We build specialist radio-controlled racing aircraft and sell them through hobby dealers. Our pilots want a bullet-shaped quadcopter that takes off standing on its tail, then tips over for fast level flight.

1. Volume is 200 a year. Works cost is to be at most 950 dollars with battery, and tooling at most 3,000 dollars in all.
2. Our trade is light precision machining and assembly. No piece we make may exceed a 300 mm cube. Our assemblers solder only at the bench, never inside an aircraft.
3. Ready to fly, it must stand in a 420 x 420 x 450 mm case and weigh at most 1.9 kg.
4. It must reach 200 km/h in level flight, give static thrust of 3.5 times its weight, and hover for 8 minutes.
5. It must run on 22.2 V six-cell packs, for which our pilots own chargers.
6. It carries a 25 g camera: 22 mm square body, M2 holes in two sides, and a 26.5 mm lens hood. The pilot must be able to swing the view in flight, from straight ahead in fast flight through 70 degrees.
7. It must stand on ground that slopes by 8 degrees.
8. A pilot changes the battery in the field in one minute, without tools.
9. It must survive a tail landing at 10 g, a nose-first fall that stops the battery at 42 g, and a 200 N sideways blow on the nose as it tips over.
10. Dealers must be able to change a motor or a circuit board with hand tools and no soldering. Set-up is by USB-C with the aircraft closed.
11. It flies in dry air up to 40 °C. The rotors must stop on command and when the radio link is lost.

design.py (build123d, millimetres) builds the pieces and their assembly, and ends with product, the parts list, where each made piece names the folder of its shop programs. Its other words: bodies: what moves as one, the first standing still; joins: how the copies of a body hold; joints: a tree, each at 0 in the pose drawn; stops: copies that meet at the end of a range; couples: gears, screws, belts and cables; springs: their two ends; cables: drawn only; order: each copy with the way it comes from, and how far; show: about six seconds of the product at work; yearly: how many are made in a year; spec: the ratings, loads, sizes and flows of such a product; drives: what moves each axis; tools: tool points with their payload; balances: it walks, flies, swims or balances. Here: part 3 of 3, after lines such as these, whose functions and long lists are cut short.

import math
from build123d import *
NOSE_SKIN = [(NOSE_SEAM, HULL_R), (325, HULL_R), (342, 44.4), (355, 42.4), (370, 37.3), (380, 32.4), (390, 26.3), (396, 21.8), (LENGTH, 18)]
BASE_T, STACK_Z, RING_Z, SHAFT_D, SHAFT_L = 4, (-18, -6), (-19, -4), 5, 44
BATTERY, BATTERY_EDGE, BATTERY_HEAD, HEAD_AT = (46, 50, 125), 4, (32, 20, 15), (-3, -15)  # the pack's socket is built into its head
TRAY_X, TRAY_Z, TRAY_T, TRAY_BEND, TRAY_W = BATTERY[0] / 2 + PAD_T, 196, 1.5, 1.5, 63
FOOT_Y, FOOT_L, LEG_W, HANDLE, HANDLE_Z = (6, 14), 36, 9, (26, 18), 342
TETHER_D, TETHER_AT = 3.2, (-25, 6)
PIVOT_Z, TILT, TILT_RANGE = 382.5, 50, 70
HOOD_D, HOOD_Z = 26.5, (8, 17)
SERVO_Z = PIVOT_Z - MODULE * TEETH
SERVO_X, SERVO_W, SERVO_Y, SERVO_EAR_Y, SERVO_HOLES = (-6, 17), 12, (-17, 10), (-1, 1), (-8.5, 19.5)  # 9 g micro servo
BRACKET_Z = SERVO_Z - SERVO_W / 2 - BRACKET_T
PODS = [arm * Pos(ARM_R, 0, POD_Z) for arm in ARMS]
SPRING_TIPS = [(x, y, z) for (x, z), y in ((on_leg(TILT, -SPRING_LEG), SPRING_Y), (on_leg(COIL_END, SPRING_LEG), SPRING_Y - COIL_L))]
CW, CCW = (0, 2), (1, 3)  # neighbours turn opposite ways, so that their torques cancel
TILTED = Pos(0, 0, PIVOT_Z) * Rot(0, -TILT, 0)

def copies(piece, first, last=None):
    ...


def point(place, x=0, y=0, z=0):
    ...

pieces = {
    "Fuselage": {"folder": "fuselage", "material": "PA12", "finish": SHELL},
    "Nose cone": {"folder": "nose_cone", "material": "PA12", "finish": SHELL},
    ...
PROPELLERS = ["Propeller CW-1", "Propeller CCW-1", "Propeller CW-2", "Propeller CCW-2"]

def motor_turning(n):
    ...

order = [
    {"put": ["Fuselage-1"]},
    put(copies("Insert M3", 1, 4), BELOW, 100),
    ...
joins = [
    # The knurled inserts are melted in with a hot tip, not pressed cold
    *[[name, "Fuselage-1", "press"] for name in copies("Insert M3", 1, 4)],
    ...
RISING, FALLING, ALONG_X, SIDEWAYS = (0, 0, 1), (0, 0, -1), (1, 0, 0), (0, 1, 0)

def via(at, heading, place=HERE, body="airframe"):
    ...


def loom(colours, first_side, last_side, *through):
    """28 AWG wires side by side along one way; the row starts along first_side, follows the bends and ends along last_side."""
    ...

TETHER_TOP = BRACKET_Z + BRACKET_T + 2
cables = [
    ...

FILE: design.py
    *loom("red brown orange", SIDEWAYS, ALONG_X, via((SERVO_X[0], SERVO_Y[0] + 5, SERVO_Z), (-1, 0, 0)), via((-21, -5, SERVO_Z + 2), (-0.5, 1, 0)),
          via((TETHER_AT[0], TETHER_AT[1] - 0.5, TETHER_TOP), FALLING)),
]

ROTOR_NAMES = [f"rotor {n}" for n in (1, 2, 3, 4)]
RPM_PER_VOLT, VOLTS, RATED_AMPS, PEAK_AMPS = 1100, 22.2, 30, 40
TORQUE_PER_AMP = 9.55 / RPM_PER_VOLT
THRUST, LANDING, NOSE_FIRST, TIP_OVER = 20, 60, 250, 200  # newtons: one rotor on a full pack, the battery at 10 g and at 42 g, and the nose in a fall


def spin(turns):
    return {name: 360 * turns for name in ROTOR_NAMES}


product = {
    "name": "Bullet-shaped racing quadcopter",
    "yearly": 200,
    "pieces": pieces,
    "bodies": {
        "airframe": ["Fuselage-1"],
        **{name: [*motor_turning(k + 1), PROPELLERS[k], f"Propeller nut-{k + 1}"] for k, name in enumerate(ROTOR_NAMES)},
        "camera": ["Camera-1", "Camera cradle-1", *copies("Pivot pin", 1, 2), *copies("Pivot bearing inner ring", 1, 2)],
        "servo shaft": ["Servo output-1", "Servo horn-1", "Servo gear-1", "Screw M2-5"],
    },
    "joins": joins,
    "joints": [
        *[{"name": name, "type": "hinge", "on": "airframe", "moves": name, "at": point(PODS[k], z=-BASE_T), "axis": [0, 0, -1 if k in CW else 1]} for k, name in enumerate(ROTOR_NAMES)],
        {"name": "camera tilt", "type": "hinge", "on": "airframe", "moves": "camera", "at": [0, 0, PIVOT_Z], "axis": [0, -1, 0], "range": [-TILT, TILT_RANGE - TILT]},
        {"name": "servo shaft", "type": "hinge", "on": "airframe", "moves": "servo shaft", "at": [0, SERVO_Y[1], SERVO_Z], "axis": [0, -1, 0]},
    ],
    "couples": [{"follows": "servo shaft", "drive": "camera tilt", "ratio": -1, "between": ["Servo gear-1", "Camera cradle-1"]}],
    "springs": [{"copy": "Tilt spring-1", "from": ["camera", point(Pos(0, 0, PIVOT_Z), *SPRING_TIPS[0])], "to": ["airframe", point(Pos(0, 0, PIVOT_Z), *SPRING_TIPS[1])]}],
    "stops": [{"joint": "camera tilt", "at": at, "between": ["Camera cradle-1", "Camera bracket-1"]} for at in (-TILT, TILT_RANGE - TILT)],
    "drives": [
        *[{"joint": name, "by": [f"Motor stator-{k + 1}", f"Motor magnets-{k + 1}"], "rated": round(RATED_AMPS * TORQUE_PER_AMP, 2), "peak": round(PEAK_AMPS * TORQUE_PER_AMP, 2),
           "speed": round(6 * RPM_PER_VOLT * VOLTS)} for k, name in enumerate(ROTOR_NAMES)],
        {"joint": "camera tilt", "by": ["Servo case-1", "Servo output-1"], "rated": 0.07, "peak": 0.2, "speed": 600},
    ],
    "tools": [{"on": "Camera cradle-1", "at": point(TILTED, z=HOOD_Z[1]), "payload_kg": 0.025}],
    "balances": True,
    "cables": cables,
    "order": order,
    "show": [
        {"move": {"camera tilt": TILT_RANGE - TILT}, "seconds": 0.8},
        {"move": spin(1), "seconds": 1},
        {"move": {**spin(6), "camera tilt": -TILT}, "seconds": 2.2, "steady": True},
        {"move": {**spin(11), "camera tilt": 0}, "seconds": 2, "steady": True},
    ],
    "spec": {
        "grams": 1860,
        "volts": VOLTS,
        "loads": [
            *[{"on": f"Motor mount-{k + 1}", "newtons": THRUST, "way": [0, 0, 1], "at": point(pod)} for k, pod in enumerate(PODS)],
            {"on": "Battery tray-1", "newtons": LANDING, "way": [0, 0, -1], "at": [0, sum(FOOT_Y) / 2, TRAY_Z]},
            {"on": "Camera bracket-1", "newtons": NOSE_FIRST, "way": [0, 0, 1], "at": [*HEAD_AT, BRACKET_Z]},
            {"on": "Nose cone-1", "newtons": TIP_OVER, "way": [0, -1, 0], "at": [0, NOSE_SKIN[4][1], NOSE_SKIN[4][0]]},
        ],
    },
}
